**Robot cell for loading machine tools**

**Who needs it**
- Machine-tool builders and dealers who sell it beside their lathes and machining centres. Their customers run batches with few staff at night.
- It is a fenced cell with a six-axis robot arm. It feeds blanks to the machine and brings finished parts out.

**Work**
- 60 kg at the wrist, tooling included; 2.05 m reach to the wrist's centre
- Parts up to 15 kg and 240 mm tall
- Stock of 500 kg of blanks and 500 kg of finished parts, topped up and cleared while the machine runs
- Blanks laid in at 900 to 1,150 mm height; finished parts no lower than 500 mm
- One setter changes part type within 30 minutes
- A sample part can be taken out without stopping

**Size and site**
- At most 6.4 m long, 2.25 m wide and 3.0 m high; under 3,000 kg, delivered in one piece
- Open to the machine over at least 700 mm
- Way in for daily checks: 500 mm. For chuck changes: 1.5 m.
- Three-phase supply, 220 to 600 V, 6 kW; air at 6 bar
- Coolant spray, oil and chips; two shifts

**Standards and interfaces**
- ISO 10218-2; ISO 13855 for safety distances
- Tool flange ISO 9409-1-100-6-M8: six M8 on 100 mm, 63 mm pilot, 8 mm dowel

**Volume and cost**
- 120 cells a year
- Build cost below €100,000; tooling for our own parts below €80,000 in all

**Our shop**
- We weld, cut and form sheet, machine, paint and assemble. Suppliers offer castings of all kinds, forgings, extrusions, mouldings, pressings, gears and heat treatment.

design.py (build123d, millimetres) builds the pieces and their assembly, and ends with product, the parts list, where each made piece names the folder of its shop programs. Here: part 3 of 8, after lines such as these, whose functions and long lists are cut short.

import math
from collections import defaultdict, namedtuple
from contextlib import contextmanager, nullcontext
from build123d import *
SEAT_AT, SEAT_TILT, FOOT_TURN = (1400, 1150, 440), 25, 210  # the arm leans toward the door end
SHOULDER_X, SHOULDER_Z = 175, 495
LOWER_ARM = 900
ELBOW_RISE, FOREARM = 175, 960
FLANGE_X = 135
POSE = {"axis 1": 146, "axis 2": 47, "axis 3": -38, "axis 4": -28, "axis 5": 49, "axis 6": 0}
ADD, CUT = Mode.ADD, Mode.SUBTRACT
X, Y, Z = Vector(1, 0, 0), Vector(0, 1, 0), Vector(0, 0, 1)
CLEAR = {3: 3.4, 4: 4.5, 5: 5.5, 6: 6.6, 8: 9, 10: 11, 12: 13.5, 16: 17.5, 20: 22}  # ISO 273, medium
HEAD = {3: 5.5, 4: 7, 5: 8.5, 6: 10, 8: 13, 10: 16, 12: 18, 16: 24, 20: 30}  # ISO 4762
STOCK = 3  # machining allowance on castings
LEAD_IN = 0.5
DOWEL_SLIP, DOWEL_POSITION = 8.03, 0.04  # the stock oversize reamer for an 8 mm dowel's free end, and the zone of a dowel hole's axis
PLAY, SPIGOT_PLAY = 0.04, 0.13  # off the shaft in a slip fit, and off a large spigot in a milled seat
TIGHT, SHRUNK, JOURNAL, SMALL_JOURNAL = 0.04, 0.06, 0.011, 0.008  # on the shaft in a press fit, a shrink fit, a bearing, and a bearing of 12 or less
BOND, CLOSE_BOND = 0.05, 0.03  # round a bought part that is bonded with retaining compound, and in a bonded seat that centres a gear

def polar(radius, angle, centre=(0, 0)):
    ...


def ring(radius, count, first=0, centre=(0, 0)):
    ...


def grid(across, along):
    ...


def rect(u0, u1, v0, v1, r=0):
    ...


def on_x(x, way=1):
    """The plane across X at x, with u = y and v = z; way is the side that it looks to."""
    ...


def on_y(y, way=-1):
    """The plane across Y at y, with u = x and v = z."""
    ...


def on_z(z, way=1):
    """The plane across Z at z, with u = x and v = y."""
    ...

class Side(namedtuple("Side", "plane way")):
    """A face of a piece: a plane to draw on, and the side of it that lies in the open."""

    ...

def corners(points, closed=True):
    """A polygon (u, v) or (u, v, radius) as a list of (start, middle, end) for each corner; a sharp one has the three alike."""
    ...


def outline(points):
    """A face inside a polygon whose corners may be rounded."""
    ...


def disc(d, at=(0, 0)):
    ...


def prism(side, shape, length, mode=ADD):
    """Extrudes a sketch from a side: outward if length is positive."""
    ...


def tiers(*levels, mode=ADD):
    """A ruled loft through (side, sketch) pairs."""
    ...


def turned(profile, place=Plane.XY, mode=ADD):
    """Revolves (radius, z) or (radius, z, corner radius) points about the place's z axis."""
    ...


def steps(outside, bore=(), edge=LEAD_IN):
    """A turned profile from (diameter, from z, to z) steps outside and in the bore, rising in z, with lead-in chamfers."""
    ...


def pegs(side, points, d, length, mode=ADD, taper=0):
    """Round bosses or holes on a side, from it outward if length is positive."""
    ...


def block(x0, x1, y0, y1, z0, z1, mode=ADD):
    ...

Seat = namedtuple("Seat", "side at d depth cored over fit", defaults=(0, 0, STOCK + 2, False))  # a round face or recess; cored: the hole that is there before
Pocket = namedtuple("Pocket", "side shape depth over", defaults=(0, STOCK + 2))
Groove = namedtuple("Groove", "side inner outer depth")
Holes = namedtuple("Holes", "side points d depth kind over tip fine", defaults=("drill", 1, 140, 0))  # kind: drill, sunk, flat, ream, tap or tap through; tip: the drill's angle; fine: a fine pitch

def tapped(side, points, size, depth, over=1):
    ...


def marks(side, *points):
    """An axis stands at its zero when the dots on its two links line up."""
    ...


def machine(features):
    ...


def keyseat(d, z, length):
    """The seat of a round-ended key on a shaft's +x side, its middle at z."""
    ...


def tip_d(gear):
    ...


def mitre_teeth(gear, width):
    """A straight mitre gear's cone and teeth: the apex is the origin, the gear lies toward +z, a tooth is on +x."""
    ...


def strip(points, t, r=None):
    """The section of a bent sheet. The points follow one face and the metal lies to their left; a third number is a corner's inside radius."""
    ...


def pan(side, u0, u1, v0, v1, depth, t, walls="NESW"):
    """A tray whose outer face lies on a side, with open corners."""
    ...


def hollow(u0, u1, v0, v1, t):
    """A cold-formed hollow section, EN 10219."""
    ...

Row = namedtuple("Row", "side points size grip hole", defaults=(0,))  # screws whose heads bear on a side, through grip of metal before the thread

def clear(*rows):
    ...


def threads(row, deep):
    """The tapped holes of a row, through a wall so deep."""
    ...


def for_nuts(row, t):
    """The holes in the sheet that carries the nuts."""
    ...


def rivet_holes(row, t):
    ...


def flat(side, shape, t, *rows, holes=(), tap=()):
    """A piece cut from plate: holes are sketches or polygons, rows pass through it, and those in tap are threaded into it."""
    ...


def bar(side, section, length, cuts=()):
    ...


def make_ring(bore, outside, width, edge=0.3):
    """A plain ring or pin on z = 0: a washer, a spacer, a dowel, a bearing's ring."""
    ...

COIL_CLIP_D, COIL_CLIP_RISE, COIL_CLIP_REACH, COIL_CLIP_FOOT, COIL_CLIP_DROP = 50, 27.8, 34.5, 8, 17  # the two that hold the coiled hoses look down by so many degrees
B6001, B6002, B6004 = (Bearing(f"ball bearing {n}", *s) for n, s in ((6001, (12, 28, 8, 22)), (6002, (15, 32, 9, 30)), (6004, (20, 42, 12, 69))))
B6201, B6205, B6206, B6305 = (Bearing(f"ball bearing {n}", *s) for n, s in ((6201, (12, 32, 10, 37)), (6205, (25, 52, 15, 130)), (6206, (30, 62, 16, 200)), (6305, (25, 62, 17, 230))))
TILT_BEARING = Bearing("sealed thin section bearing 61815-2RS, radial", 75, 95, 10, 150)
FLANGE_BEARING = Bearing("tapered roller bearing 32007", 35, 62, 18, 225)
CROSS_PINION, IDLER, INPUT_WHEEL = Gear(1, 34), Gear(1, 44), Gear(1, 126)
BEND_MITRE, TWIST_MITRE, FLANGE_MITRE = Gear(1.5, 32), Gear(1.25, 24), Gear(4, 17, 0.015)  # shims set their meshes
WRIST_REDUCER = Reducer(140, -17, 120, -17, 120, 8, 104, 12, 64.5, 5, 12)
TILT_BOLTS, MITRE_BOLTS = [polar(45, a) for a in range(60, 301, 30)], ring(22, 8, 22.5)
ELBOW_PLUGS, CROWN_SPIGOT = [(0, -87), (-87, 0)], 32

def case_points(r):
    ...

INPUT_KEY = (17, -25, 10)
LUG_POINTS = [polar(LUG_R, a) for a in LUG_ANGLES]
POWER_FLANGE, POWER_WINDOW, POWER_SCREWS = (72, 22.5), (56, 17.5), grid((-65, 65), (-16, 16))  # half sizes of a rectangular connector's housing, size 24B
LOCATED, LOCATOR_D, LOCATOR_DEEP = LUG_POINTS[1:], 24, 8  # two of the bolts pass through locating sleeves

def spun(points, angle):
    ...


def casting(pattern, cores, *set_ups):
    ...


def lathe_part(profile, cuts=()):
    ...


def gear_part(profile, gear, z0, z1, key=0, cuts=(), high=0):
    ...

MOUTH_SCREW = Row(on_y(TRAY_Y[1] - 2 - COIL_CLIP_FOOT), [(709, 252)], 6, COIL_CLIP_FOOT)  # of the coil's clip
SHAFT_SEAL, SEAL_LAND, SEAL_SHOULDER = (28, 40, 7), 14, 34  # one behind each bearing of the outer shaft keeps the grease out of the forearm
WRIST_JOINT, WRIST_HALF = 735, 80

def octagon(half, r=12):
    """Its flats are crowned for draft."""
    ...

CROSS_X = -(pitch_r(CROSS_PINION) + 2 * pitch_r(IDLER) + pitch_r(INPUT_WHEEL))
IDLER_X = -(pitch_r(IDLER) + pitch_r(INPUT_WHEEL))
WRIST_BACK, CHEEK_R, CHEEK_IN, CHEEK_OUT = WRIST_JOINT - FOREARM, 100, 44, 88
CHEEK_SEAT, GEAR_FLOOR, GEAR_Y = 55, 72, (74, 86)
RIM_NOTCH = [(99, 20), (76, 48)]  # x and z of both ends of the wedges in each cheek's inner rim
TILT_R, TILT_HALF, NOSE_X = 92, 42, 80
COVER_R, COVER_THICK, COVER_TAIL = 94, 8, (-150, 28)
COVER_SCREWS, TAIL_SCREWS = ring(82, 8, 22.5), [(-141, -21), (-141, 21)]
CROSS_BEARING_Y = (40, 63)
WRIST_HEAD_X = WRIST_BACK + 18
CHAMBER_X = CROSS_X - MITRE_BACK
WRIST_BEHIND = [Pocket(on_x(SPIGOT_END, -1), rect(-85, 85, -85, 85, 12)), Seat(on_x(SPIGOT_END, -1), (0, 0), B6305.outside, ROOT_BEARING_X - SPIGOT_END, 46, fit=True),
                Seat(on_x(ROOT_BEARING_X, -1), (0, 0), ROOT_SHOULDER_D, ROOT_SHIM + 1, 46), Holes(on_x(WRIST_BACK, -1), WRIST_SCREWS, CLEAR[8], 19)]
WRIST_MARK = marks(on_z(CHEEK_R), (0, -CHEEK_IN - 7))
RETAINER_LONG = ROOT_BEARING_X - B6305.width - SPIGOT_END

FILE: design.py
SEAL_SEAT = (SHAFT_SEAL[1], RETAINER_LONG - 3 - SHAFT_SEAL[2], RETAINER_LONG - 3)
RETAINER = steps([(88, -2, 0), (B6305.outside - PLAY, 0, RETAINER_LONG)], [(SEAL_SHOULDER, -2, SEAL_SEAT[1]), SEAL_SEAT, (54, SEAL_SEAT[2], RETAINER_LONG)], 0.3)  # the forearm clamps it against the root bearing


def cheek_cuts(way):
    side = lambda y: on_y(way * y, way)
    return [Pocket(side(CHEEK_OUT), rect(-165, 108, -108, 108, 12)), Seat(side(CHEEK_OUT), (0, 0), WRIST_REDUCER.flange + 2, CHEEK_OUT - CHEEK_SEAT, 110), Seat(side(CHEEK_SEAT), (0, 0), WRIST_REDUCER.nose, CHEEK_SEAT - CHEEK_IN + 1, 110, fit=True),
            *(Seat(side(CHEEK_OUT), (x, 0), tip_d(gear) + 4, CHEEK_OUT - GEAR_FLOOR) for x, gear in ((IDLER_X, IDLER), (CROSS_X, CROSS_PINION))),
            Seat(side(GEAR_FLOOR), (CROSS_X, 0), B6001.outside, GEAR_FLOOR - CROSS_BEARING_Y[0], fit=True), Holes(side(CROSS_BEARING_Y[0]), [(CROSS_X, 0)], 22, 8),
            Holes(side(GEAR_FLOOR), [(IDLER_X, 0)], B6201.bore, 17, "ream"), tapped(side(CHEEK_OUT), COVER_SCREWS + TAIL_SCREWS, 4, 9), Holes(side(CHEEK_SEAT), case_points(WRIST_REDUCER), 5, CHEEK_SEAT - CHEEK_IN + 1, "tap through")]


def notch_cuts(way):
    """Seats for the heads of the flange screws."""
    return [Pocket(on_z(way * 41, way), rect(WRIST_HEAD_X, -158, *sorted((s * 36, s * 95)), 6), over=45) for s in (-1, 1)]


def cheek_outline(shrink=0):
    r, root = CHEEK_R - shrink, 62 - shrink
    upper = [(-156, root - 10, 10), (-112, root + 6, 60), (-r * math.tan(math.radians(17)), r, r - 0.01), (r, r, r - 0.01)]
    return [(-157.5, 0, 0), *upper, *((x, -z, q) for x, z, q in upper[::-1])]


def wrist_pattern():
    with BuildPart() as part:
        tiers((on_y(-CHEEK_OUT - STOCK), cheek_outline(5)), (on_y(-CHEEK_OUT + 8), cheek_outline()), (on_y(CHEEK_OUT - 8), cheek_outline()), (on_y(CHEEK_OUT + STOCK), cheek_outline(5)))
        tiers((on_x(WRIST_BACK - 7), octagon(WRIST_HALF)), (on_x(WRIST_HEAD_X + STOCK), octagon(WRIST_HALF)), (on_x(WRIST_HEAD_X + 14), octagon(WRIST_HALF - 5)), (on_x(-135), octagon(WRIST_HALF - 8)), (on_x(-128), octagon(56)))
        ramp = lambda half, high: [p for s in (1, -1) for p in ((s * (half - 1), -s * high, 8), (s * half, 0), (s * (half - 1), s * high, 8))]
        tiers((on_x(WRIST_HEAD_X), ramp(74, 38)), (on_x(-150), ramp(CHEEK_OUT - 1, 40)))
    return part.part


def wrist_cores():
    with BuildPart() as fork:
        swing = [(-TILT_R - 2, 0, 0), (-92, 30, 20), (-108, 50, 20), (-156, 64), (-156, 135), (135, 135)]
        prism(on_y(-CHEEK_IN, 1), [*swing, *((x, -z, *r) for x, z, *r in swing[:0:-1])], 2 * CHEEK_IN)
        pegs(on_y(-CHEEK_OUT, 1), [(0, 0)], WRIST_REDUCER.nose - 2 * STOCK, 2 * CHEEK_OUT)
        for way in (-1, 1):
            pegs(on_y(way * (CHEEK_SEAT + STOCK), way), [(0, 0)], WRIST_REDUCER.flange - 4, CHEEK_OUT + 20 - CHEEK_SEAT)
            prism(on_y(way * (CHEEK_OUT + STOCK), way), cheek_outline(3), 32)
            for s in (-1, 1):
                tiers(*((on_z(s * z), [(x, way * (CHEEK_IN - 1)), (CHEEK_R + 4, way * (CHEEK_IN - 1)), (CHEEK_R + 4, way * (CHEEK_IN + CHEEK_R + 3 - x))]) for x, z in RIM_NOTCH))
    with BuildPart() as chamber:
        prism(on_x(WRIST_BACK - 7), octagon(WRIST_HALF + 2), -38)
        pegs(on_x(WRIST_BACK - 20), [(0, 0)], 46, 85)
        prism(on_x(CHAMBER_X), rect(-35, 35, -31, 31, 12), CROSS_X + 26 - CHAMBER_X)
    return [fork.part, chamber.part]


def make_wrist_housing():
    with BuildPart() as part:
        add(casting(wrist_pattern(), wrist_cores(), WRIST_BEHIND, cheek_cuts(-1), cheek_cuts(1), notch_cuts(-1), notch_cuts(1), [WRIST_MARK]))
        prism(on_x(WRIST_BACK, -1), Face(outline(rect(-100, 100, -100, 100)).outer_wire(), [disc(90 - SPIGOT_PLAY).outer_wire()]), 10, CUT)  # leaves the spigot
    return part.part


def cover_outline():
    back, half = COVER_TAIL
    neck = -(COVER_R - (half + 12) / 2) / math.cos(math.radians(30))
    upper = [(back, half, 8), (neck, half + 12, 10), (-COVER_R * math.tan(math.radians(30)), COVER_R, COVER_R - 0.01), (COVER_R, COVER_R, COVER_R - 0.01)]
    return [*upper, *((x, -z, r) for x, z, r in upper[::-1])]


COVER_CUTS = [Pocket(on_z(COVER_THICK), rect(-170, -COVER_R - 1, -55, 55, 6), 2), Holes(on_z(COVER_THICK), COVER_SCREWS, CLEAR[4], 9), Holes(on_z(COVER_THICK), COVER_SCREWS, 9, 3, "flat"), Holes(on_z(COVER_THICK - 2), TAIL_SCREWS, CLEAR[4], 7),
              Holes(on_z(COVER_THICK), [(0, 0)], 6, COVER_THICK + 1, "tap through"), Groove(on_z(COVER_THICK), 46, 130, 3)]  # grease goes in at its middle


def make_wrist_cover():
    with BuildPart() as part:
        prism(on_z(0), cover_outline(), COVER_THICK)
        machine(COVER_CUTS)
    return part.part


# The wrist's gears: z runs outward from the wrist's middle
CROSS_SHAFT = steps([(B6001.bore + SMALL_JOURNAL, 22, GEAR_FLOOR - 1), (16, GEAR_FLOOR - 1, GEAR_Y[0]), (tip_d(CROSS_PINION), *GEAR_Y)], edge=0.3)
CROSS_KEY = (12, 31, 12)
IDLER_SEAT = (B6201.outside, GEAR_Y[1] - B6201.width, GEAR_Y[1])
IDLER_BLANK = steps([(tip_d(IDLER), *GEAR_Y)], [(28, GEAR_Y[0], IDLER_SEAT[1]), IDLER_SEAT], 0.3)
PIN_JOURNALS = [(B6201.bore + 0.03, GEAR_FLOOR - 15, GEAR_FLOOR), (B6201.bore + SMALL_JOURNAL, *IDLER_SEAT[1:])]
IDLER_PIN = steps([PIN_JOURNALS[0], (16, GEAR_FLOOR, IDLER_SEAT[1]), PIN_JOURNALS[1]], edge=0.3)
INPUT_WHEEL_BORE = (INPUT_KEY[0] + CLOSE_BOND, *GEAR_Y)  # keyed and bonded, so that no press bears on the reducer's bearings
INPUT_WHEEL_BLANK = steps([(tip_d(INPUT_WHEEL), *GEAR_Y)], [INPUT_WHEEL_BORE], 0.3)
OUTPUT_FACE, TILT_SEAT_Z = CHEEK_SEAT - WRIST_REDUCER.face, TILT_HALF - TILT_BEARING.width  # axis 6's output runs 1 clear of the tilt housing
TILT_BLANK = steps([(WRIST_REDUCER.output, -OUTPUT_FACE, -TILT_HALF), (2 * TILT_R, -TILT_HALF, TILT_HALF)], [(TILT_BEARING.bore, -OUTPUT_FACE, TILT_SEAT_Z - 4), (89, TILT_SEAT_Z - 4, TILT_SEAT_Z), (TILT_BEARING.outside, TILT_SEAT_Z, TILT_HALF)])
NOSE_SCREWS, NOSE_BORE, NOSE_CAP_THICK = grid((-31, 31), (-35, 35)), 76, 17
NOSE_SPIGOT = NOSE_BORE - 0.1  # both are milled
FLANGE_BEARING_X, MITRE_FACE, MITRE_SHIM = (49, 70), 26, 2  # the bearings stand back to back, and the spacer between them is ground to their preload
FLANGE_SHOULDER, NOSE_END = FLANGE_BEARING_X[1] + FLANGE_BEARING.width, NOSE_X + NOSE_CAP_THICK

TILT_NOSE = [Pocket(on_x(NOSE_X), rect(-58, 58, -54, 54, 12), over=TILT_R - NOSE_X + 1), Seat(on_x(NOSE_X), (0, 0), NOSE_BORE, NOSE_X, fit=True), tapped(on_x(NOSE_X), [p[::-1] for p in NOSE_SCREWS], 6, 18)]
TILT_GREASE = on_y(TILT_R, 1)
TILT_SIDE = [tapped(on_z(-OUTPUT_FACE, -1), TILT_BOLTS, 6, 15), Holes(TILT_GREASE, [(0, 0)], 5, TILT_R - 35), tapped(TILT_GREASE, [(0, 0)], 6, 8), marks(on_y(-TILT_R), (0, 7 - TILT_HALF))]
FLANGE_JOURNALS = [(25 + TIGHT, MITRE_FACE + 1, FLANGE_BEARING_X[0] - 1), (FLANGE_BEARING.bore + JOURNAL, FLANGE_BEARING_X[0] - 1, FLANGE_SHOULDER), (50, FLANGE_SHOULDER, 120)]
FLANGE_SHAFT = steps(FLANGE_JOURNALS, edge=0.4)
FLANGE_KEY = (25, 37.5, 18)
DISC_SCREWS, DISC_DOWELS = ring(16, 6), ring(19.5, 3, 30)
TOOL_SCREWS, TOOL_DOWEL = ring(50, 6, 30), (50, 0)  # ISO 9409-1-100-6-M8
FLANGE_SHAFT_CUTS = [keyseat(*FLANGE_KEY), tapped(on_z(120), DISC_SCREWS, 6, 20), Holes(on_z(120), DISC_DOWELS, 6, 10, "ream"), tapped(on_z(MITRE_FACE + 1, -1), [(0, 0)], 10, 29)]
TURNING_DISC = steps([(58, 114, 121), (125, 121, FLANGE_X)], [(50 + PLAY, 114, 120), (12, 120, 127), (63, 127, FLANGE_X)])
TURNING_DISC_CUTS = [Holes(on_z(127), DISC_SCREWS, CLEAR[6], 8), Holes(on_z(127), DISC_DOWELS, 6, 8, "ream"), Holes(on_z(FLANGE_X), TOOL_SCREWS, 8, 15, "tap through"), Holes(on_z(FLANGE_X), [TOOL_DOWEL], 8, 9, "ream")]
DISC_MARK = marks(on_y(62.5, 1), (0, 128))
CROSS_SPACER = steps([(16.5, 0, CROSS_BEARING_Y[1] - CROSS_BEARING_Y[0] - B6001.width)], [(B6001.bore + 0.1, 0, CROSS_BEARING_Y[1] - CROSS_BEARING_Y[0] - B6001.width)], 0.3)
RIB_WIDE = FLANGE_BEARING_X[1] - FLANGE_BEARING_X[0] - FLANGE_BEARING.width
FLANGE_SPACER = steps([(43, 0, RIB_WIDE)], [(FLANGE_BEARING.bore + 0.1, 0, RIB_WIDE)], 0.3)
NOSE_CAP_OUTLINE = rect(-39, 39, -43, 43, 8)
NOSE_CAP_AHEAD = [Seat(on_z(NOSE_END), (0, 0), 65, 8, fit=True), Seat(on_z(NOSE_END - 8), (0, 0), FLANGE_BEARING.outside, NOSE_END - 8 - FLANGE_BEARING_X[1], fit=True), Seat(on_z(FLANGE_BEARING_X[1]), (0, 0), 56, RIB_WIDE + 0.5),
                  Holes(on_z(NOSE_END), NOSE_SCREWS, CLEAR[6], NOSE_CAP_THICK + 1), Holes(on_z(NOSE_END), NOSE_SCREWS, 11, 6.5, "flat")]
NOSE_CAP_BEHIND = [Seat(on_z(FLANGE_BEARING_X[0], -1), (0, 0), FLANGE_BEARING.outside, FLANGE_BEARING.width, fit=True)]
NOSE_MARK = marks(on_y(NOSE_CAP_OUTLINE[2][1], 1), (0, NOSE_END - 5))


def make_root_retainer():
    return lathe_part(RETAINER)


def make_cross_spacer():
    return lathe_part(CROSS_SPACER)


def make_flange_spacer():
    return lathe_part(FLANGE_SPACER)


def make_cross_shaft():
    return gear_part(CROSS_SHAFT, CROSS_PINION, *GEAR_Y, cuts=[keyseat(*CROSS_KEY)])


def make_idler():
    return gear_part(IDLER_BLANK, IDLER, *GEAR_Y)


def make_idler_pin():
    return lathe_part(IDLER_PIN)


def make_input_wheel():
    return gear_part(INPUT_WHEEL_BLANK, INPUT_WHEEL, *GEAR_Y, 17)


def make_tilt_housing():
    """Its z is axis 5."""
    return lathe_part(TILT_BLANK, TILT_NOSE + TILT_SIDE)


def make_flange_shaft():
    return lathe_part(FLANGE_SHAFT, FLANGE_SHAFT_CUTS)


def make_turning_disc():
    return lathe_part(TURNING_DISC, [*TURNING_DISC_CUTS, DISC_MARK])


def make_nose_cap():
    """Carries both bearings of the flange shaft, and goes into the tilt housing with it."""
    with BuildPart() as part:
        prism(on_z(NOSE_X), NOSE_CAP_OUTLINE, NOSE_CAP_THICK)
        pegs(on_z(NOSE_X), [(0, 0)], NOSE_SPIGOT, FLANGE_BEARING_X[0] - NOSE_X)
        machine([*NOSE_CAP_AHEAD, *NOSE_CAP_BEHIND, NOSE_MARK])
    return part.part


FLANGE_MITRE_WIDE = 16


def make_crown_mitre():
    """Bolted to axis 6's reducer, on its spigot."""
    with BuildPart() as part:
        mitre_teeth(FLANGE_MITRE, FLANGE_MITRE_WIDE)
        turned(steps([(54, OUTPUT_FACE - 5, OUTPUT_FACE), (CROWN_SPIGOT - PLAY, OUTPUT_FACE, OUTPUT_FACE + 3)]))
        pegs(on_z(OUTPUT_FACE), MITRE_BOLTS, 6, -9, CUT)
    return part.part


# ---------------------------------------------------------------- double gripper: the bracket's x is axis 6, a gripper's z looks out of its face
ADAPTER_D, BRACKET_X, BRACKET_HALF, GRIPPER_X, GRIPPER_R = 144, FLANGE_X + 36, 24, 350, 100
JAW_ANGLES = (90, 210, 330)
GRIPPER_BOLTS = [polar(72, a + 60) for a in JAW_ANGLES]
BRACKET_SCREWS, NECK_DOWELS, GRIPPER_DOWELS = grid((-18, 18), (-12, 12)), [(-31, 0), (31, 0)], [polar(80, a) for a in JAW_ANGLES[1:]]
# The adapter is the hub of a rotary union, which takes the four air ways across axis 6: a groove for each, between five O-rings, in a greased bronze ring
HUB_D, HUB_PLAY, HUB_END, HUB_ROOT = 120, 0.15, BRACKET_X - 2, 116.6
HUB_CORD, HUB_SEAL_WIDE, WAY_WIDE, WAY_PITCH = 2, 2.4, 3, 7
HUB_SEAL_Z = [FLANGE_X + 3 + WAY_PITCH * k for k in range(5)]
WAY_Z = [z + WAY_PITCH / 2 for z in HUB_SEAL_Z[:-1]]
HUB_GROOVES = sorted([*((z, HUB_SEAL_WIDE) for z in HUB_SEAL_Z), *((z, WAY_WIDE) for z in WAY_Z)])
OUTLET_R, OUTLET_ANGLES = 50, [90 + 26 * (k - 1.5) for k in range(4)]
OUTLETS = [polar(OUTLET_R, a) for a in OUTLET_ANGLES]


def grooved_hub():
    r, root = (HUB_D - HUB_PLAY) / 2, HUB_ROOT / 2
    plain = steps([(63 - PLAY, FLANGE_X - 1.5, FLANGE_X), (2 * r, FLANGE_X, HUB_END), (ADAPTER_D, HUB_END, BRACKET_X)], [(12, FLANGE_X - 1.5, BRACKET_X)])
    grooves = [p for z, wide in HUB_GROOVES for p in ((r, z - wide / 2), (root, z - wide / 2), (root, z + wide / 2), (r, z + wide / 2))]
    end = plain.index((r, HUB_END))
    return [*plain[:end], *grooves, *plain[end:]]


def radial_side(r, angle):
    return Side(Plane(Vector(*polar(r, angle)), z_dir=Vector(*polar(1, angle)), x_dir=Vector(*polar(1, angle + 90))), 1)


TOOL_ADAPTER = grooved_hub()
ADAPTER_BOLTS, NECK_BOLTS = [p for p in TOOL_SCREWS if abs(p[0]) > 1], [p[::-1] for p in BRACKET_SCREWS]
ADAPTER_SUNK, NECK_SUNK = 15, 18
ADAPTER_FRONT = [Holes(on_z(BRACKET_X), ADAPTER_BOLTS, CLEAR[8], BRACKET_X - FLANGE_X + 1), Holes(on_z(BRACKET_X), ADAPTER_BOLTS, 14, ADAPTER_SUNK, "flat"), Holes(on_z(BRACKET_X), [p[::-1] for p in NECK_DOWELS], DOWEL_SLIP, 10, "ream"),
                 Holes(on_z(BRACKET_X), OUTLETS, 5, BRACKET_X - WAY_Z[0] + 1.5), tapped(on_z(BRACKET_X), OUTLETS, 6, 7)]
ADAPTER_BACK = [Holes(on_z(FLANGE_X, -1), [TOOL_DOWEL], DOWEL_SLIP, 11, "ream"),
                Holes(on_z(FLANGE_X, -1), NECK_BOLTS, CLEAR[8], BRACKET_X - FLANGE_X + 1, over=2), Holes(on_z(FLANGE_X, -1), NECK_BOLTS, 14, NECK_SUNK, "flat", 2)]
HUB_WAYS = [Holes(radial_side(HUB_ROOT / 2, a), [(0, z)], 2.5, HUB_ROOT / 2 - OUTLET_R, tip=118) for a, z in zip(OUTLET_ANGLES, WAY_Z)]
TOOL_ADAPTER_CUTS = ADAPTER_FRONT + ADAPTER_BACK + HUB_WAYS
RING_Z, SEAL_LEAD = (FLANGE_X + 0.15, HUB_END - 0.15), 1.4  # the ring runs between the turning disc and the adapter's rim
UNION_RING = [*steps([(ADAPTER_D, *RING_Z)])[:4], (HUB_D / 2 + LEAD_IN, RING_Z[1]), (HUB_D / 2, RING_Z[1] - SEAL_LEAD), (HUB_D / 2, RING_Z[0] + LEAD_IN), (HUB_D / 2 + LEAD_IN, RING_Z[0])]
INLET_SIDE, INLET_TURN, INLETS = on_x(ADAPTER_D / 2 - 1), -25, [(7 * (-1) ** k, z) for k, z in enumerate(WAY_Z)]
RING_PORTS = [Pocket(INLET_SIDE, rect(-20, 20, RING_Z[0] - 9, RING_Z[1] + 9, 8), over=2), Holes(INLET_SIDE, INLETS, 3, 13), tapped(INLET_SIDE, INLETS, 6, 6.5)]
TONGUE_X, TONGUE_HALF, TONGUE_TIP, TONGUE_PLAY = (65, 71), 10, FLANGE_X + 4, PLAY
RING_NOTCH = [Pocket(on_z(RING_Z[0], -1), spun(rect(TONGUE_X[0] - 2, TONGUE_X[1] + 5, -TONGUE_HALF - TONGUE_PLAY, TONGUE_HALF + TONGUE_PLAY, 2), -INLET_TURN), 5, 1)]
# The torque arm lies on the nose cap under two of its screws, and its tongue keeps the ring from turning
STAY_X, STAY_HALF, STAY_Z, STAY_LEDGE, STAY_SEAT = (19, 31, 42), 43, (NOSE_END - 3, 112, 120), NOSE_CAP_OUTLINE[1][0] + 0.2, NOSE_END + 16.5
STAY_SCREWS = [p for p in NOSE_SCREWS if p[0] > 0]
STAY_EDGE = [(TONGUE_X[1], TONGUE_HALF, 1), (STAY_X[2], TONGUE_HALF, 7), (STAY_X[2], STAY_HALF, 4), (STAY_X[0], STAY_HALF, 4), (STAY_X[0], 28, 5), (STAY_X[1], 14, 12)]
STAY_OUTLINE = [*STAY_EDGE, *((x, -y, r) for x, y, r in STAY_EDGE[::-1])]
STAY_AHEAD = [Pocket(on_z(TONGUE_TIP), rect(8, TONGUE_X[0], -55, 55, 8), TONGUE_TIP - STAY_Z[2], 1),
              Holes(on_z(STAY_Z[2]), STAY_SCREWS, CLEAR[6], STAY_Z[2] - STAY_Z[0] + 1), Holes(on_z(STAY_Z[2]), STAY_SCREWS, 11, STAY_Z[2] - STAY_SEAT, "flat")]
STAY_BEHIND = [Pocket(on_z(STAY_Z[0], -1), rect(STAY_X[2], 82, -28, 28, 8), STAY_Z[1] - STAY_Z[0], 1), Pocket(on_z(STAY_Z[0], -1), rect(8, STAY_LEDGE, -55, 55, 8), NOSE_END - STAY_Z[0], 1)]
BRACKET_NECK = 40
BRACKET_OUTLINE = [(BRACKET_X, -BRACKET_NECK), (GRIPPER_X - 118, -BRACKET_NECK, 90), (GRIPPER_X - 42, -GRIPPER_R - 2, 70), (GRIPPER_X + GRIPPER_R + 2, -GRIPPER_R - 2, GRIPPER_R), (GRIPPER_X + GRIPPER_R + 2, GRIPPER_R + 2, GRIPPER_R),
                   (GRIPPER_X - 42, GRIPPER_R + 2, 70), (GRIPPER_X - 118, BRACKET_NECK, 90), (BRACKET_X, BRACKET_NECK)]
BRACKET_CUTS = [Holes(on_z(BRACKET_HALF), [(GRIPPER_X + u, v) for u, v in GRIPPER_BOLTS], 10, 2 * BRACKET_HALF + 1, "tap through"), tapped(on_x(BRACKET_X, -1), BRACKET_SCREWS, 8, 20),
                Holes(on_x(BRACKET_X, -1), NECK_DOWELS, 8, 9, "ream", tip=118), *(Holes(on_z(way * BRACKET_HALF, way), [(GRIPPER_X + u, v) for u, v in GRIPPER_DOWELS], 8, 9, "ream", tip=118) for way in (-1, 1))]
PISTON_D, PISTON_THICK, ROD_D, STROKE, WEDGE_ANGLE = 100, 8, 50, 10, 40
CYLINDER_DEEP, JAW_Z, BODY_HIGH, FACE_THICK, JAW_WIDE, JAW_NECK = 24, 43, 60, 10, 36, 24
JAW_TOP, JAW_R, PIN_R, PIN_D, PIN_LONG = BODY_HIGH + FACE_THICK + 2, (20, 112), 14, 8, 40
PISTON_Z, FACE_SEAL = 6, (112, 118.8, 2)
ROD_TOP = JAW_Z - STROKE
BODY_OUTLINE = [p for a in JAW_ANGLES for p in spun([(GRIPPER_R, -42, 14), (GRIPPER_R, 42, 14), (*polar(GRIPPER_R - 5, 60), 60)], a)]
BODY_BACK = [Seat(on_z(0, -1), (0, 0), PISTON_D, CYLINDER_DEEP, fit=True), Seat(on_z(CYLINDER_DEEP, -1), (0, 0), ROD_D, JAW_Z - CYLINDER_DEEP + 1, fit=True), Groove(on_z(0, -1), *FACE_SEAL),
             Holes(on_z(0, -1), GRIPPER_DOWELS, DOWEL_SLIP, 10, "ream"), Groove(on_z(CYLINDER_DEEP, -1), 62, PISTON_D - 4, 2)]  # lets the air at the piston when it is up
BODY_FRONT = [*(Pocket(on_z(BODY_HIGH), spun(rect(-12, GRIPPER_R + 14, -JAW_WIDE / 2, JAW_WIDE / 2, 7), a), BODY_HIGH - JAW_Z) for a in JAW_ANGLES), Seat(on_z(BODY_HIGH), (0, 0), 64, BODY_HIGH - JAW_Z + 3.5), Holes(on_z(BODY_HIGH), GRIPPER_BOLTS, CLEAR[10], BODY_HIGH + 1)]


PORT_POINTS, PORT_SIDE = [(-22, 6), (22, CYLINDER_DEEP)], radial_side(GRIPPER_R, JAW_ANGLES[0])
BODY_PORTS = [Holes(PORT_SIDE, PORT_POINTS, 5, 59, tip=118), tapped(PORT_SIDE, PORT_POINTS, 6, 7)]


def pin_side(angle, r, z, way):
    """Square to the wedge pin of the jaw at that angle, where the pin passes radius r at height z."""
    lean = Vector(*polar(math.sin(math.radians(WEDGE_ANGLE)), angle), math.cos(math.radians(WEDGE_ANGLE)))
    return Side(Plane(Vector(*polar(r, angle), z), z_dir=lean, x_dir=Vector(*polar(1, angle + 90))), way)


def pin_r(z):
    return PIN_R + (z - ROD_TOP) * math.tan(math.radians(WEDGE_ANGLE))


CORD, SEAL_DEEP, SEAL_WIDE = 2.5, 2, 3.4  # ISO 3601
PISTON_SEAL_Z, ROD_SEAL_Z = PISTON_Z + PISTON_THICK / 2, CYLINDER_DEEP + 3


def sealed_land(d, z0, z1, seal):
    r, groove = (d - 2 * PLAY) / 2, d / 2 - SEAL_DEEP
    return [(r, z0), (r, seal - SEAL_WIDE / 2), (groove, seal - SEAL_WIDE / 2), (groove, seal + SEAL_WIDE / 2), (r, seal + SEAL_WIDE / 2), (r, z1 - LEAD_IN), (r - LEAD_IN, z1)]


PISTON = [(0, 0), (15, 0), (15, PISTON_Z), *sealed_land(PISTON_D, PISTON_Z, PISTON_Z + PISTON_THICK, PISTON_SEAL_Z), *sealed_land(ROD_D, PISTON_Z + PISTON_THICK, ROD_TOP, ROD_SEAL_Z), (0, ROD_TOP)]
PIN_SUNK = 13
PISTON_CUTS = [Holes(pin_side(a, PIN_R, ROD_TOP, 1), [(0, 0)], PIN_D, PIN_SUNK, "ream", 5, 118) for a in JAW_ANGLES]
FINGER_SCREWS = [(86, 0), (101, 0)]
JAW_CUTS = [tapped(on_z(JAW_TOP), FINGER_SCREWS, 8, 17), Holes(pin_side(0, pin_r(JAW_TOP), JAW_TOP, 1), [(0, 0)], PIN_D + 0.1, 44, "ream", 5)]
JAW_STEP, JAW_STEP_R, JAW_GROOVES = 2.5, 46, range(31, 72, 10)
JAW_STEPS = [*(Pocket(on_z(JAW_TOP), rect(JAW_R[0] - 9, JAW_R[1] + 9, *sorted((s * JAW_NECK / 2, s * (JAW_NECK / 2 + 12))), 6), JAW_TOP - BODY_HIGH + PLAY, 1) for s in (-1, 1)),
             Pocket(on_z(JAW_TOP), rect(JAW_R[0] - 4, JAW_STEP_R, -JAW_NECK, JAW_NECK, 6), JAW_STEP, 1),
             *(Pocket(on_z(JAW_TOP - JAW_STEP * (r < JAW_STEP_R)), rect(r - 2, r + 2, -JAW_NECK / 2 - 3, JAW_NECK / 2 + 3, 2), 1.5, 1) for r in JAW_GROOVES)]
JAW_OUTLINE = rect(*JAW_R, -JAW_WIDE / 2 + PLAY, JAW_WIDE / 2 - PLAY)
CAP_D, CAP_SCREWS = 70, Row(on_z(BODY_HIGH + FACE_THICK + 2), ring(28, 3, 30), 4, 2)
FINGER_R, FINGER_WIDE, FINGER_HIGH, TIP_R, TIP_D, TIP_HIGH = (54, 140), 32, 32, 64, 18, 30
TIP_SHANK = 14
FINGER_OUTLINE = rect(*FINGER_R, -FINGER_WIDE / 2, FINGER_WIDE / 2, 4)
FINGER_CUTS = [Pocket(on_z(FINGER_HIGH), rect(77, 129, -7.5, 7.5, 7), 12), Pocket(on_z(FINGER_HIGH - 12), rect(80, 126, -4.5, 4.5, 4), FINGER_HIGH - 11.5), Holes(on_z(FINGER_HIGH), [(TIP_R, 0)], TIP_SHANK, 18, "ream")]
FINGER_TIP = steps([(TIP_SHANK + TIGHT, -16, 0), (TIP_D, 0, TIP_HIGH)], edge=1)


def make_tool_adapter():
    return lathe_part(TOOL_ADAPTER, TOOL_ADAPTER_CUTS)


def make_union_ring():
    return lathe_part(UNION_RING, RING_PORTS + RING_NOTCH)


def make_torque_arm():
    return bar(on_z(STAY_Z[0]), STAY_OUTLINE, TONGUE_TIP - STAY_Z[0], STAY_AHEAD + STAY_BEHIND)


def make_tool_bracket():
    with BuildPart() as part:
        prism(on_z(-BRACKET_HALF), BRACKET_OUTLINE, 2 * BRACKET_HALF)
        machine(BRACKET_CUTS)
    return part.part


def make_gripper_body():
    with BuildPart() as part:
        prism(on_z(0), BODY_OUTLINE, BODY_HIGH)
        machine(BODY_BACK + BODY_FRONT + BODY_PORTS)
    return part.part


FACE_CUTS = [*(Pocket(on_z(BODY_HIGH + FACE_THICK), spun(rect(JAW_R[0] - STROKE, GRIPPER_R + 14, -JAW_NECK / 2 - 0.5, JAW_NECK / 2 + 0.5, 3), a), FACE_THICK + 0.5) for a in JAW_ANGLES),
             Holes(on_z(BODY_HIGH + FACE_THICK), GRIPPER_BOLTS, CLEAR[10], FACE_THICK + 1), Holes(on_z(BODY_HIGH + FACE_THICK), GRIPPER_BOLTS, 18, 5, "flat"), threads(CAP_SCREWS, FACE_THICK)]


def make_gripper_face():
    with BuildPart() as part:
        prism(on_z(BODY_HIGH), BODY_OUTLINE, FACE_THICK)
        machine(FACE_CUTS)
    return part.part


def make_gripper_cap():
    with BuildPart() as part:
        prism(CAP_SCREWS.side, disc(CAP_D), -CAP_SCREWS.grip)
        clear(CAP_SCREWS)
    return part.part


def make_piston():
    return lathe_part(PISTON, PISTON_CUTS)


def make_base_jaw():
    with BuildPart() as part:
        prism(on_z(JAW_TOP), JAW_OUTLINE, JAW_Z + PLAY - JAW_TOP)
        machine(JAW_CUTS + JAW_STEPS)
    return part.part


def make_finger():
    with BuildPart() as part:
        prism(on_z(0), FINGER_OUTLINE, FINGER_HIGH)
        machine(FINGER_CUTS)
    return part.part


def make_finger_tip():
    return lathe_part(FINGER_TIP)


def make_o_ring(bore, cord=CORD):
    with BuildPart() as part:
        Torus((bore + cord) / 2, cord / 2)
    return part.part


def make_air_fitting():
    with BuildPart() as part:
        turned(steps([(6, -5, 0), (10, 0, 16), (11, 16, 19)], [(3, -5, 6), (6, 6, 19)], 0.3))
    return part.part


SEAT = Pos(*SEAT_AT) * Rot(SEAT_TILT, 0, 0)
FOOT = SEAT * Rot(0, 0, FOOT_TURN)
FRAME = FOOT * Rot(0, 0, POSE["axis 1"])
ARM = FRAME * Pos(SHOULDER_X, 0, SHOULDER_Z) * Rot(0, POSE["axis 2"], 0)
ELBOW = ARM * Pos(0, 0, LOWER_ARM) * Rot(0, POSE["axis 3"], 0)
ALONG = on_x(0).at().location  # z onto x, x onto y
ROLL = ELBOW * Pos(0, 0, ELBOW_RISE) * Rot(POSE["axis 4"], 0, 0)
WRIST = ROLL * Pos(FOREARM, 0, 0)
TILT = WRIST * Rot(0, POSE["axis 5"], 0)
TOOL = TILT * Rot(POSE["axis 6"], 0, 0)
RIGHT, LEFT = on_y(0, -1).at().location, on_y(0, 1).at().location  # z onto -y and +y, x as it is
BRACKET = TOOL * RIGHT
GRIPPERS = [BRACKET * Pos(GRIPPER_X, 0, 0) * Rot(0, turn, 0) * Pos(0, 0, BRACKET_HALF) for turn in (0, 180)]
UNION = TILT * ALONG * Rot(0, 0, INLET_TURN)
MOUTH_CLIP = ELBOW * MOUTH_SCREW.side.place(*MOUTH_SCREW.points[0], -COIL_CLIP_FOOT) * Rot(0, 0, -90 - COIL_CLIP_DROP)
WRIST_CLIP = WRIST * on_y(CHEEK_OUT + COVER_THICK, 1).place() * Rot(0, 0, 90 + COIL_CLIP_DROP)


# ---------------------------------------------------------------- the cell: x runs from the operator's side to the machine's, y from the door to the conveyors
WIDTH, LENGTH, HEIGHT, INSET = 2000, 3556, 2207, 100
BASE_Y, BASE_Z, BEAM_WIDE = (1000, 3500), (8, 208), 100
FLOOR = BASE_Z[1]
SLEEVE_POINTS, SLEEVE_D, SLEEVE_WALL = [(1250 + 500 * k, 110) for k in range(5)], 82.5, 3.6  # for lifting bars
CROSS_BEAMS = (1000, 1400, 2400, 3000, 3400)  # under the pedestal, the cabinet and the conveyors
POSTS, POST_SIZE = (1000, 2185, 3336), (80, 120)
RAIL_HIGH, RAIL_WIDE, RAIL_R, RAIL_T, CORNER_R = 147, 180, 80, 3, 580
SILL_Z, WALL_Z = 213, (360, HEIGHT - RAIL_HIGH)
BEARER, BEARER_Z = 80, HEIGHT - RAIL_T - 80  # square tubes inside the top rail
BEARER_END = POSTS[-1] + POST_SIZE[1]
FRONT, DOOR_END = 984, 972  # where the fixed walls begin and the door ends
BELT_X0, BELT_HALF = 1333, 445
LEG_X, LEG_Y = (BELT_X0 - BELT_HALF + 22, BELT_X0 + BELT_HALF - 22), CROSS_BEAMS[2:4]
LEG_BOLTS = Row(on_z(FLOOR + 6), [(x + u, y + 50) for x in LEG_X for y in LEG_Y for u in (-35, 35)], 10, 6)
CABINET_BOLTS = Row(on_z(FLOOR + 2), grid((280, 620), [y + 50 for y in LEG_Y]), 10, 2)
BOX_BOLTS = Row(on_z(FLOOR + 2), grid((280, 620), [y + 50 for y in CROSS_BEAMS[:2]]), 10, 2)
BEAM_HOLES = rivet_holes(Row(on_z(FLOOR), [(x, 50) for x, y in CABINET_BOLTS.points + LEG_BOLTS.points if y == LEG_Y[0] + 50], 10, 0), 5)
FRAME_STUD = Pos(770, LEG_Y[0] + 50, FLOOR)


def make_base_beam():
    (low, high), inner = BASE_Z, INSET + BEAM_WIDE - 6
    with BuildPart() as part:
        prism(on_y(BASE_Y[0], 1), strip([(inner, high), (INSET, high), (INSET, low), (inner, low)], 6), BASE_Y[1] - BASE_Y[0])
        pegs(on_x(INSET), SLEEVE_POINTS, SLEEVE_D + 0.1, 6, CUT)
    return part.part


def make_beam_web():
    return flat(on_x(INSET + BEAM_WIDE), rect(*BASE_Y, *BASE_Z), -6, holes=[disc(SLEEVE_D + 0.1, p) for p in SLEEVE_POINTS], tap=[placed(STRUT_SCREWS, place) for place in STRUTS])


def make_lifting_sleeve():
    return make_ring(SLEEVE_D - 2 * SLEEVE_WALL, SLEEVE_D, BEAM_WIDE, 0)


def make_cross_beam():
    return bar(on_x(INSET + BEAM_WIDE), hollow(0, BEAM_WIDE, FLOOR - 150, FLOOR, 5), WIDTH - 2 * (INSET + BEAM_WIDE), [BEAM_HOLES])


def make_anchor_foot():
    with BuildPart() as part:
        prism(on_y(0), strip([(0, 85), (0, 0), (BEAM_WIDE, 0), (BEAM_WIDE, 85)], 6), 110)
        prism(on_x(0), [(0, 85), (-110, 26), (-110, 85)], BEAM_WIDE, CUT)
        pegs(on_z(0), [(BEAM_WIDE / 2, -70)], CLEAR[20], 6, CUT)
    return part.part


def make_base_pad():
    return flat(on_z(0), rect(8, BEAM_WIDE - 8, -60, 60, 8), BASE_Z[0])


# The arm's pedestal
SEAT_PLATE, SEAT_THICK, CHEEKS_X = rect(-380, 400, -257, 340, 6), 30, (1035, 1420, 1773)  # the middle cheek stands beside the foot's rear bolt
SEAT_HOLES = Holes(on_z(0), spun(LUG_POINTS, FOOT_TURN), 16, SEAT_THICK + 1, "tap through")
LOCATOR_HOLES = Holes(on_z(0), spun(LOCATED, FOOT_TURN), LOCATOR_D, LOCATOR_DEEP, "ream", tip=118)
SPARE_HOLES = Holes(on_z(0), [(-150, -215), (-40, -228)], 24, 12, tip=118)


def under_seat(v):
    return tuple((SEAT * Pos(0, v, -SEAT_THICK)).position)[1:]


def make_seat_plate():
    return bar(on_z(0), SEAT_PLATE, -SEAT_THICK, [SEAT_HOLES, LOCATOR_HOLES, SPARE_HOLES])


def make_pedestal_cheek():
    back = CROSS_BEAMS[1] + BEAM_WIDE
    return flat(on_x(0), [(BASE_Y[0] + 14, FLOOR), (back - 14, FLOOR), (back - 14, 480), under_seat(325), under_seat(-240)], 12, holes=[disc(110, (1300, 340))])


def make_pedestal_skirt():
    top, foot = Vector(*under_seat(-240)), Vector(BASE_Y[0] + 14, FLOOR)
    way = (foot - top).normalized()
    return bar(on_x(SEAT_AT[0] - 380), strip([tuple(foot - way * 4)[:2], tuple(top + way * 2)[:2]], 5), 780)


# Posts, roof bearers, rails and sills
HINGE_Z, HINGE_HIGH = (410, 1650), 200
HINGE_FRONT = Row(on_y(POSTS[0] - 6), [(INSET + 40, z) for z in (30, 85, 170)], 8, 6)
HINGE_SIDE = Row(on_x(INSET + 86), [(POSTS[0] + 55, z) for z in (30, 100, 170)], 8, 6)
PARTITION_X, PARTITION_Y, PARTITION_Z = INSET + POST_SIZE[0], (POSTS[0] + 92, POSTS[1] + 28), (FLOOR + 5, 2195)
PARTITION_SCREWS = Row(on_x(PARTITION_X + 2), grid((PARTITION_Y[0] + 11, PARTITION_Y[1] - 11), (300, 800, 1080, 1600, 2050)), 6, 2)
HINGE_POST_ROWS = [*(row._replace(points=[(u, z + v) for z in HINGE_Z for u, v in row.points]) for row in (HINGE_FRONT, HINGE_SIDE)), PARTITION_SCREWS._replace(points=PARTITION_SCREWS.points[:5])]
MIDDLE_POST_ROW = PARTITION_SCREWS._replace(points=PARTITION_SCREWS.points[5:])
HINGE_POST_HOLES, MIDDLE_POST_HOLES = [rivet_holes(row, 4) for row in HINGE_POST_ROWS], [rivet_holes(MIDDLE_POST_ROW, 4)]
FRONT_POST_IN = INSET + 20  # slimmer, to let motor 2 swing past
FRONT_POST_HOLES = [Holes(on_y(POSTS[0]), [(FRONT_POST_IN + 30, z) for z in levels], d, 5, "flat") for d, levels in ((24, (1140, 2070)), (9, (420, 820, 1900, 1960)))]  # for the fence to the machine
ARCH_Y = (2308, 2749)
ARCH_BOLTS, COLUMN_BOLTS = (Row(on_z(HEIGHT + 4), grid((x,), (ARCH_Y[0] + 60, sum(ARCH_Y) / 2, ARCH_Y[1] - 60)), 10, 4 + RAIL_T) for x in (INSET + 45, WIDTH - INSET - 45))
BOLT_AT, BOLT_D, BOLT_THROW, BOLT_Z = (1280, INSET + BEARER / 2), 12, 16, WALL_Z[1]  # the guard lock holds both the leaf and the door
SWITCH_SCREWS = Row(on_z(BEARER_Z - 8, -1), [(BOLT_AT[0] + u, BOLT_AT[1]) for u in (-50, 50)], 5, 8)
BEARER_HOLES = [rivet_holes(row, 4) for row in (ARCH_BOLTS, SWITCH_SCREWS)]


def post(y, cuts=(), left=INSET):
    return bar(on_z(FLOOR), hollow(left, INSET + POST_SIZE[0], y, y + POST_SIZE[1], 4), BEARER_Z - FLOOR, cuts)


def make_post():
    return post(0)


def make_hinge_post():
    return post(POSTS[0], HINGE_POST_HOLES)


def make_middle_post():
    return post(POSTS[1], MIDDLE_POST_HOLES)


def make_front_post():
    return post(POSTS[0], FRONT_POST_HOLES, FRONT_POST_IN)


def make_bent_bearer():
    """Runs along the operator's side and overhangs the door."""
    section = hollow(INSET, INSET + BEARER, BEARER_Z, BEARER_Z + BEARER, 4)
    with BuildPart() as part:
        prism(on_y(CORNER_R, 1), section, BEARER_END - CORNER_R)
        revolve(on_y(CORNER_R).plane * section, Axis((CORNER_R, CORNER_R, 0), Z), 90)
        prism(on_x(CORNER_R), section, WIDTH - INSET - BEARER - CORNER_R)
        machine(BEARER_HOLES)
    return part.part


def make_guard_lock():
    (left, y), (right, _) = SWITCH_SCREWS.points
    with BuildPart() as part:
        prism(on_z(BEARER_Z, -1), rect(left - 10, right + 10, y - 20, y + 20, 4), 8)
        prism(on_z(BEARER_Z, -1), rect(left + 10, right - 10, y - 20, y + 20, 4), BEARER_Z - BOLT_Z)
        pegs(on_z(BOLT_Z), [BOLT_AT], BOLT_D + 0.1, 10, CUT)
        pegs(on_z(BOLT_Z + 10), [BOLT_AT], BOLT_D + 4.1, 16 + BOLT_THROW, CUT)
        clear(SWITCH_SCREWS)
    return part.part


def make_guard_bolt():
    return lathe_part(steps([(BOLT_D, -BOLT_THROW, 10), (BOLT_D + 4, 10, 26)], edge=1))


def make_side_bearer():
    return bar(on_y(INSET, 1), hollow(WIDTH - INSET - BEARER, WIDTH - INSET, BEARER_Z, BEARER_Z + BEARER, 4), BEARER_END - INSET, [rivet_holes(COLUMN_BOLTS, 4)])


def make_rear_bearer():
    return bar(on_x(INSET + BEARER), hollow(BEARER_END - BEARER, BEARER_END, BEARER_Z, BEARER_Z + BEARER, 4), WIDTH - 2 * (INSET + BEARER))


def rolled(plane, inside, length, t, *trims):
    """A bent sheet with square-cut edges: its inner face is extruded from a plane, trimmed by solids and thickened outward."""
    turns, edges = corners(inside, False), []
    for (_, _, start), (a, m, b) in zip(turns, turns[1:]):
        edges += [Edge.make_line(start, a), *([Edge.make_three_point_arc(a, m, b)] if a != b else [])]
    faces = [Face.extrude(plane * edge, plane.z_dir * length) for edge in edges]
    for trim in trims:
        faces = [kept for face in faces for kept in Compound(face.intersect(trim) or []).faces()]
    shell = Shell(faces)
    add(max((Solid.thicken(shell, way * t) for way in (1, -1)), key=lambda solid: abs(solid.volume)))


RAIL = [(INSET, WALL_Z[1] + RAIL_T), (RAIL_T, WALL_Z[1] + RAIL_T, RAIL_T), (RAIL_T, HEIGHT - RAIL_T, RAIL_R - RAIL_T), (RAIL_WIDE, HEIGHT - RAIL_T)]
SILL = [(INSET, WALL_Z[0] - RAIL_T), (RAIL_T, WALL_Z[0] - RAIL_T, RAIL_T), (RAIL_T, SILL_Z + RAIL_T, RAIL_R - RAIL_T), (INSET, SILL_Z + RAIL_T)]
DOOR_SILL = [(RAIL_T, WALL_Z[0]), (RAIL_T, SILL_Z + RAIL_T, RAIL_R - RAIL_T), (RAIL_WIDE, SILL_Z + RAIL_T)]

def moulding(section, start, end, mitres, *rows, nuts=()):
    """A rail or sill along a wall whose inside lies to the left."""
    a, b = Vector(*start), Vector(*end)
    way = (b - a).normalized()
    inward = Z.cross(way)
    plan = [a, b, b + (inward - way * mitres[1]) * 200, a + (inward + way * mitres[0]) * 200]
    with BuildPart() as part:
        rolled(Plane(a, inward, way), section, (b - a).length, RAIL_T, Solid.extrude(outline([(p.X, p.Y) for p in plan]), Z * 2 * HEIGHT))
        clear(*rows, *(for_nuts(row, RAIL_T) for row in nuts))
    return part.part


# Wall panels: each is drawn with its face on y = 0, from x = 0 to its width
PANEL_T, PANEL_DEEP, PANEL_GAP, LINTEL_Z = 1.5, 30, 3, 1330
SEAMS = (FRONT, 1106, 2184, 2306, 3413, LENGTH - PANEL_DEEP)
REAR_SEAMS = (0, BELT_X0 - BELT_HALF - 10, BELT_X0 + BELT_HALF + 10, WIDTH)
PANEL_WIDE = dict(zip(("Post cover", "Side panel", "Post cover", "Service panel", "End cover"), (b - a - PANEL_GAP for a, b in zip(SEAMS, SEAMS[1:]))))
PANEL_WIDE |= {"Operator panel": PANEL_WIDE["Side panel"], "Cabinet panel": PANEL_WIDE["Service panel"]}
PANEL_WIDE |= dict(zip(("Rear panel", "Rear lintel", "Rear strip"), (b - a - PANEL_GAP for a, b in zip(REAR_SEAMS, REAR_SEAMS[1:]))))
MACHINE_WALL = [(name, Pos(WIDTH, y, 0) * Rot(0, 0, 90)) for name, y in zip(("Post cover", "Side panel", "Post cover", "Service panel", "End cover"), SEAMS)]
OPERATOR_WALL = [(name, Pos(0, y - PANEL_GAP, 0) * Rot(0, 0, -90)) for name, y in zip(("Post cover", "Operator panel", "Post cover", "Cabinet panel", "End cover"), SEAMS[1:])]
REAR_WALL = [(name, Pos(x - PANEL_GAP / 2, LENGTH, 0) * Rot(0, 0, 180)) for name, x in zip(("Rear panel", "Rear lintel", "Rear strip"), REAR_SEAMS[1:])]
LOCKS = {"Service panel": [(1062, 1750), (1062, 660), (42, 660)], "Cabinet panel": [(1062, 1750), (1062, 660)]}
# The two panels with locks are doors on hidden pivots
DOOR_GAP, PIVOT_AT, PANEL_SWING, PIVOT_THICK, BUSH_HIGH = (3, 4), (16, 12), 90, 6, 12  # the gap below and above
PANEL_STOP, CAM_REACH = (62, 30), 57  # from the pivot; from the lock
PIVOT_BUSH = steps([(20, 0, DOOR_GAP[0] + PANEL_T), (12, DOOR_GAP[0] + PANEL_T, BUSH_HIGH)], [(CLEAR[6], 0, BUSH_HIGH)], 0.3)
MAIN_SWITCH_AT, INLET_AT, AIR_VALVE_AT, AIR_GLAND_AT, DEVICE_D = (520, 1850), (520, 480), (432, 1850), (432, 480), 22  # IEC 60947-5-1 mounting hole, 22.5
SWITCH_BOX = (90, 110, 70)  # shrouds the main switch's live terminals
BOX_SCREWS = Row(on_y(0), [(MAIN_SWITCH_AT[0] + u, MAIN_SWITCH_AT[1] + v) for u, v in ((-36, -46), (36, 46))], 5, PANEL_T)
MACHINE_SOCKET_AT = (470, 1150)  # for the signals to and from the machine
MACHINE_SOCKET_SCREWS = Row(on_y(-4), [(MACHINE_SOCKET_AT[0] + u, MACHINE_SOCKET_AT[1] + v) for v, u in POWER_SCREWS], 4, 4)
# A magnetic lock holds the service door, and another the drawer; each reads a code in its plate. Its pole face is z = 0 and its foot y = 0
MAGNET, MAGNET_PLATE, PAD_THICK = (-70, 70, 0, 52), (-50, 50, 14, 50), 20
MAGNET_SCREWS, PLATE_SCREWS = Row(on_y(4, 1), [(-80, -20), (80, -20)], 5, 4), Row(on_z(6, -1), [(-30, 32), (30, 32)], 5, 6)
MAGNET_DEEP, MAGNET_PLATE_THICK = 40, 12
SERVICE_LOCK = dict(MACHINE_WALL)["Service panel"] * on_y(PANEL_T + PAD_THICK + MAGNET_PLATE_THICK).place(900, WALL_Z[0])
PANEL_STUD, REGULATOR_AT = (600, 1780), (150, 1650)
REGULATOR_SCREWS = Row(on_y(0), [(REGULATOR_AT[0] + u, REGULATOR_AT[1]) for u in (-45, 45)], 5, PANEL_T)
SCREEN, RECESS, DRAWER_HOLE = (528, 1018, 1550, 1860), (528, 1018, 1195, 1520), (51, 421, 775, 1045)
SCREEN_SCREWS = Row(on_y(-8), grid((SCREEN[0] + 10, SCREEN[1] - 10), (SCREEN[2] + 10, SCREEN[3] - 10)), 5, 6)
DARK_Z, GLASS_Z = (963, 1960), (1010, 1905)


def placed(row, place):
    return row._replace(side=Side(Plane(place * row.side.plane.location), row.side.way))


def make_magnet_lock():
    with BuildPart() as part:
        prism(on_z(0), shrunk(MAGNET, 0), -MAGNET_DEEP)
        prism(on_y(0, 1), rect(-90, 90, -MAGNET_DEEP + 5, -5, 5), MAGNET_SCREWS.grip)
        clear(MAGNET_SCREWS)
    return part.part


def make_magnet_plate():
    with BuildPart() as part:
        prism(on_z(0), shrunk(MAGNET_PLATE, 0, 3), MAGNET_PLATE_THICK)
        pegs(PLATE_SCREWS.side, PLATE_SCREWS.points, 10.5, 6, CUT)
        clear(PLATE_SCREWS)
    return part.part


def make_lock_pad():
    return flat(on_z(MAGNET_PLATE_THICK), shrunk(MAGNET_PLATE, 0, 3), PAD_THICK, tap=[PLATE_SCREWS])


def make_switch_box():
    """Its rim is z = 0; the mains comes in from below and leaves at the back."""
    wide, high, deep = SWITCH_BOX
    corners_at = [(u - MAIN_SWITCH_AT[0], MAIN_SWITCH_AT[1] - v) for u, v in BOX_SCREWS.points]
    with BuildPart() as part:
        prism(on_z(0), rect(-wide / 2, wide / 2, -high / 2, high / 2, 6), deep)
        prism(on_z(0), shrunk((-wide / 2, wide / 2, -high / 2, high / 2), 3, 3), deep - 3, CUT)
        pegs(on_z(0), corners_at, 14, deep)
        pegs(on_z(0), corners_at, 5, 12, CUT)
        pegs(on_z(deep), [(0, 0)], 14.5, -3, CUT)
        pegs(on_y(high / 2, 1), [(0, 48)], 14.5, -3, CUT)
    return part.part


def panel_rows(name, k):
    """Its screws into the rail (0) or the sill (1); a door has a pivot, and two screws whose heads are its stops."""
    way, wide = 2 * k - 1, PANEL_WIDE[name]
    row = lambda points, size, grip: Row(on_z(WALL_Z[1 - k] + way * grip, way), points, size, grip)
    if name in LOCKS:
        return [row([PIVOT_AT], 6, BUSH_HIGH), row([(PIVOT_AT[0] + PANEL_STOP[0], PIVOT_AT[1] + PANEL_STOP[1]), (wide - 60, PANEL_DEEP + HEAD[10] / 2)], 10, 0)]
    return [] if name == "Rear lintel" and k else [row([(x, 18) for x in (38, wide - 38)], 5, PANEL_T)]


def wall_rows(panels, k):
    """All screws of these panels, one row for each size."""
    rows = {}
    for name, place in panels:
        for row in panel_rows(name, k):
            rows.setdefault(row.size, row._replace(points=[])).points.extend(tuple((place * Pos(*p)).position)[:2] for p in row.points)
    return list(rows.values())


def panel(name, holes=()):
    with BuildPart() as part:
        pan(on_y(0, 1), 0, PANEL_WIDE[name], LINTEL_Z if name == "Rear lintel" else WALL_Z[0], WALL_Z[1], PANEL_DEEP, PANEL_T)
        for hole in holes:
            prism(on_y(0, 1), hole, PANEL_T, CUT)
        clear(*panel_rows(name, 0), *panel_rows(name, 1))
    return part.part


def panel_door(name):
    low, high, bend = WALL_Z[0] + DOOR_GAP[0], WALL_Z[1] - DOOR_GAP[1], PANEL_T + 2
    with BuildPart() as part:
        pan(on_y(0, 1), 1, PANEL_WIDE[name] - 1, low, high, PANEL_DEEP, PANEL_T)
        for z in (low, high - bend):  # notches for the pivots
            block(0, PIVOT_AT[0] + 18, 0, PANEL_DEEP, z, z + bend, CUT)
        pegs(on_y(0, 1), LOCKS[name], DEVICE_D + 0.5, PANEL_T, CUT)
    return part.part


def make_pivot_plate():
    """Its origin is the pivot; its hook meets a screw's head when the door stands square."""
    face, hook = PANEL_T - PIVOT_AT[1], -PANEL_STOP[1] - HEAD[10] / 2
    shape = [(-11.5, face, 3), (14, face), (17, face + 2), (134, face + 2, 3), (134, 18, 3), (42, 18, 10), (8, 46, 20), (hook, 44, 5), (hook, 72, 3), (-58, 58, 8), (-54, 24, 10), (-11.5, 24, 4)]
    return flat(on_z(0), shape, PIVOT_THICK, holes=[disc(12.3)])


def make_pivot_bush():
    return lathe_part(PIVOT_BUSH)


def shrunk(bounds, by, r=0):
    return rect(bounds[0] + by, bounds[1] - by, bounds[2] + by, bounds[3] - by, r)


def make_post_cover():
    return panel("Post cover")


def make_side_panel():
    return panel("Side panel")


def make_service_panel():
    return panel_door("Service panel")
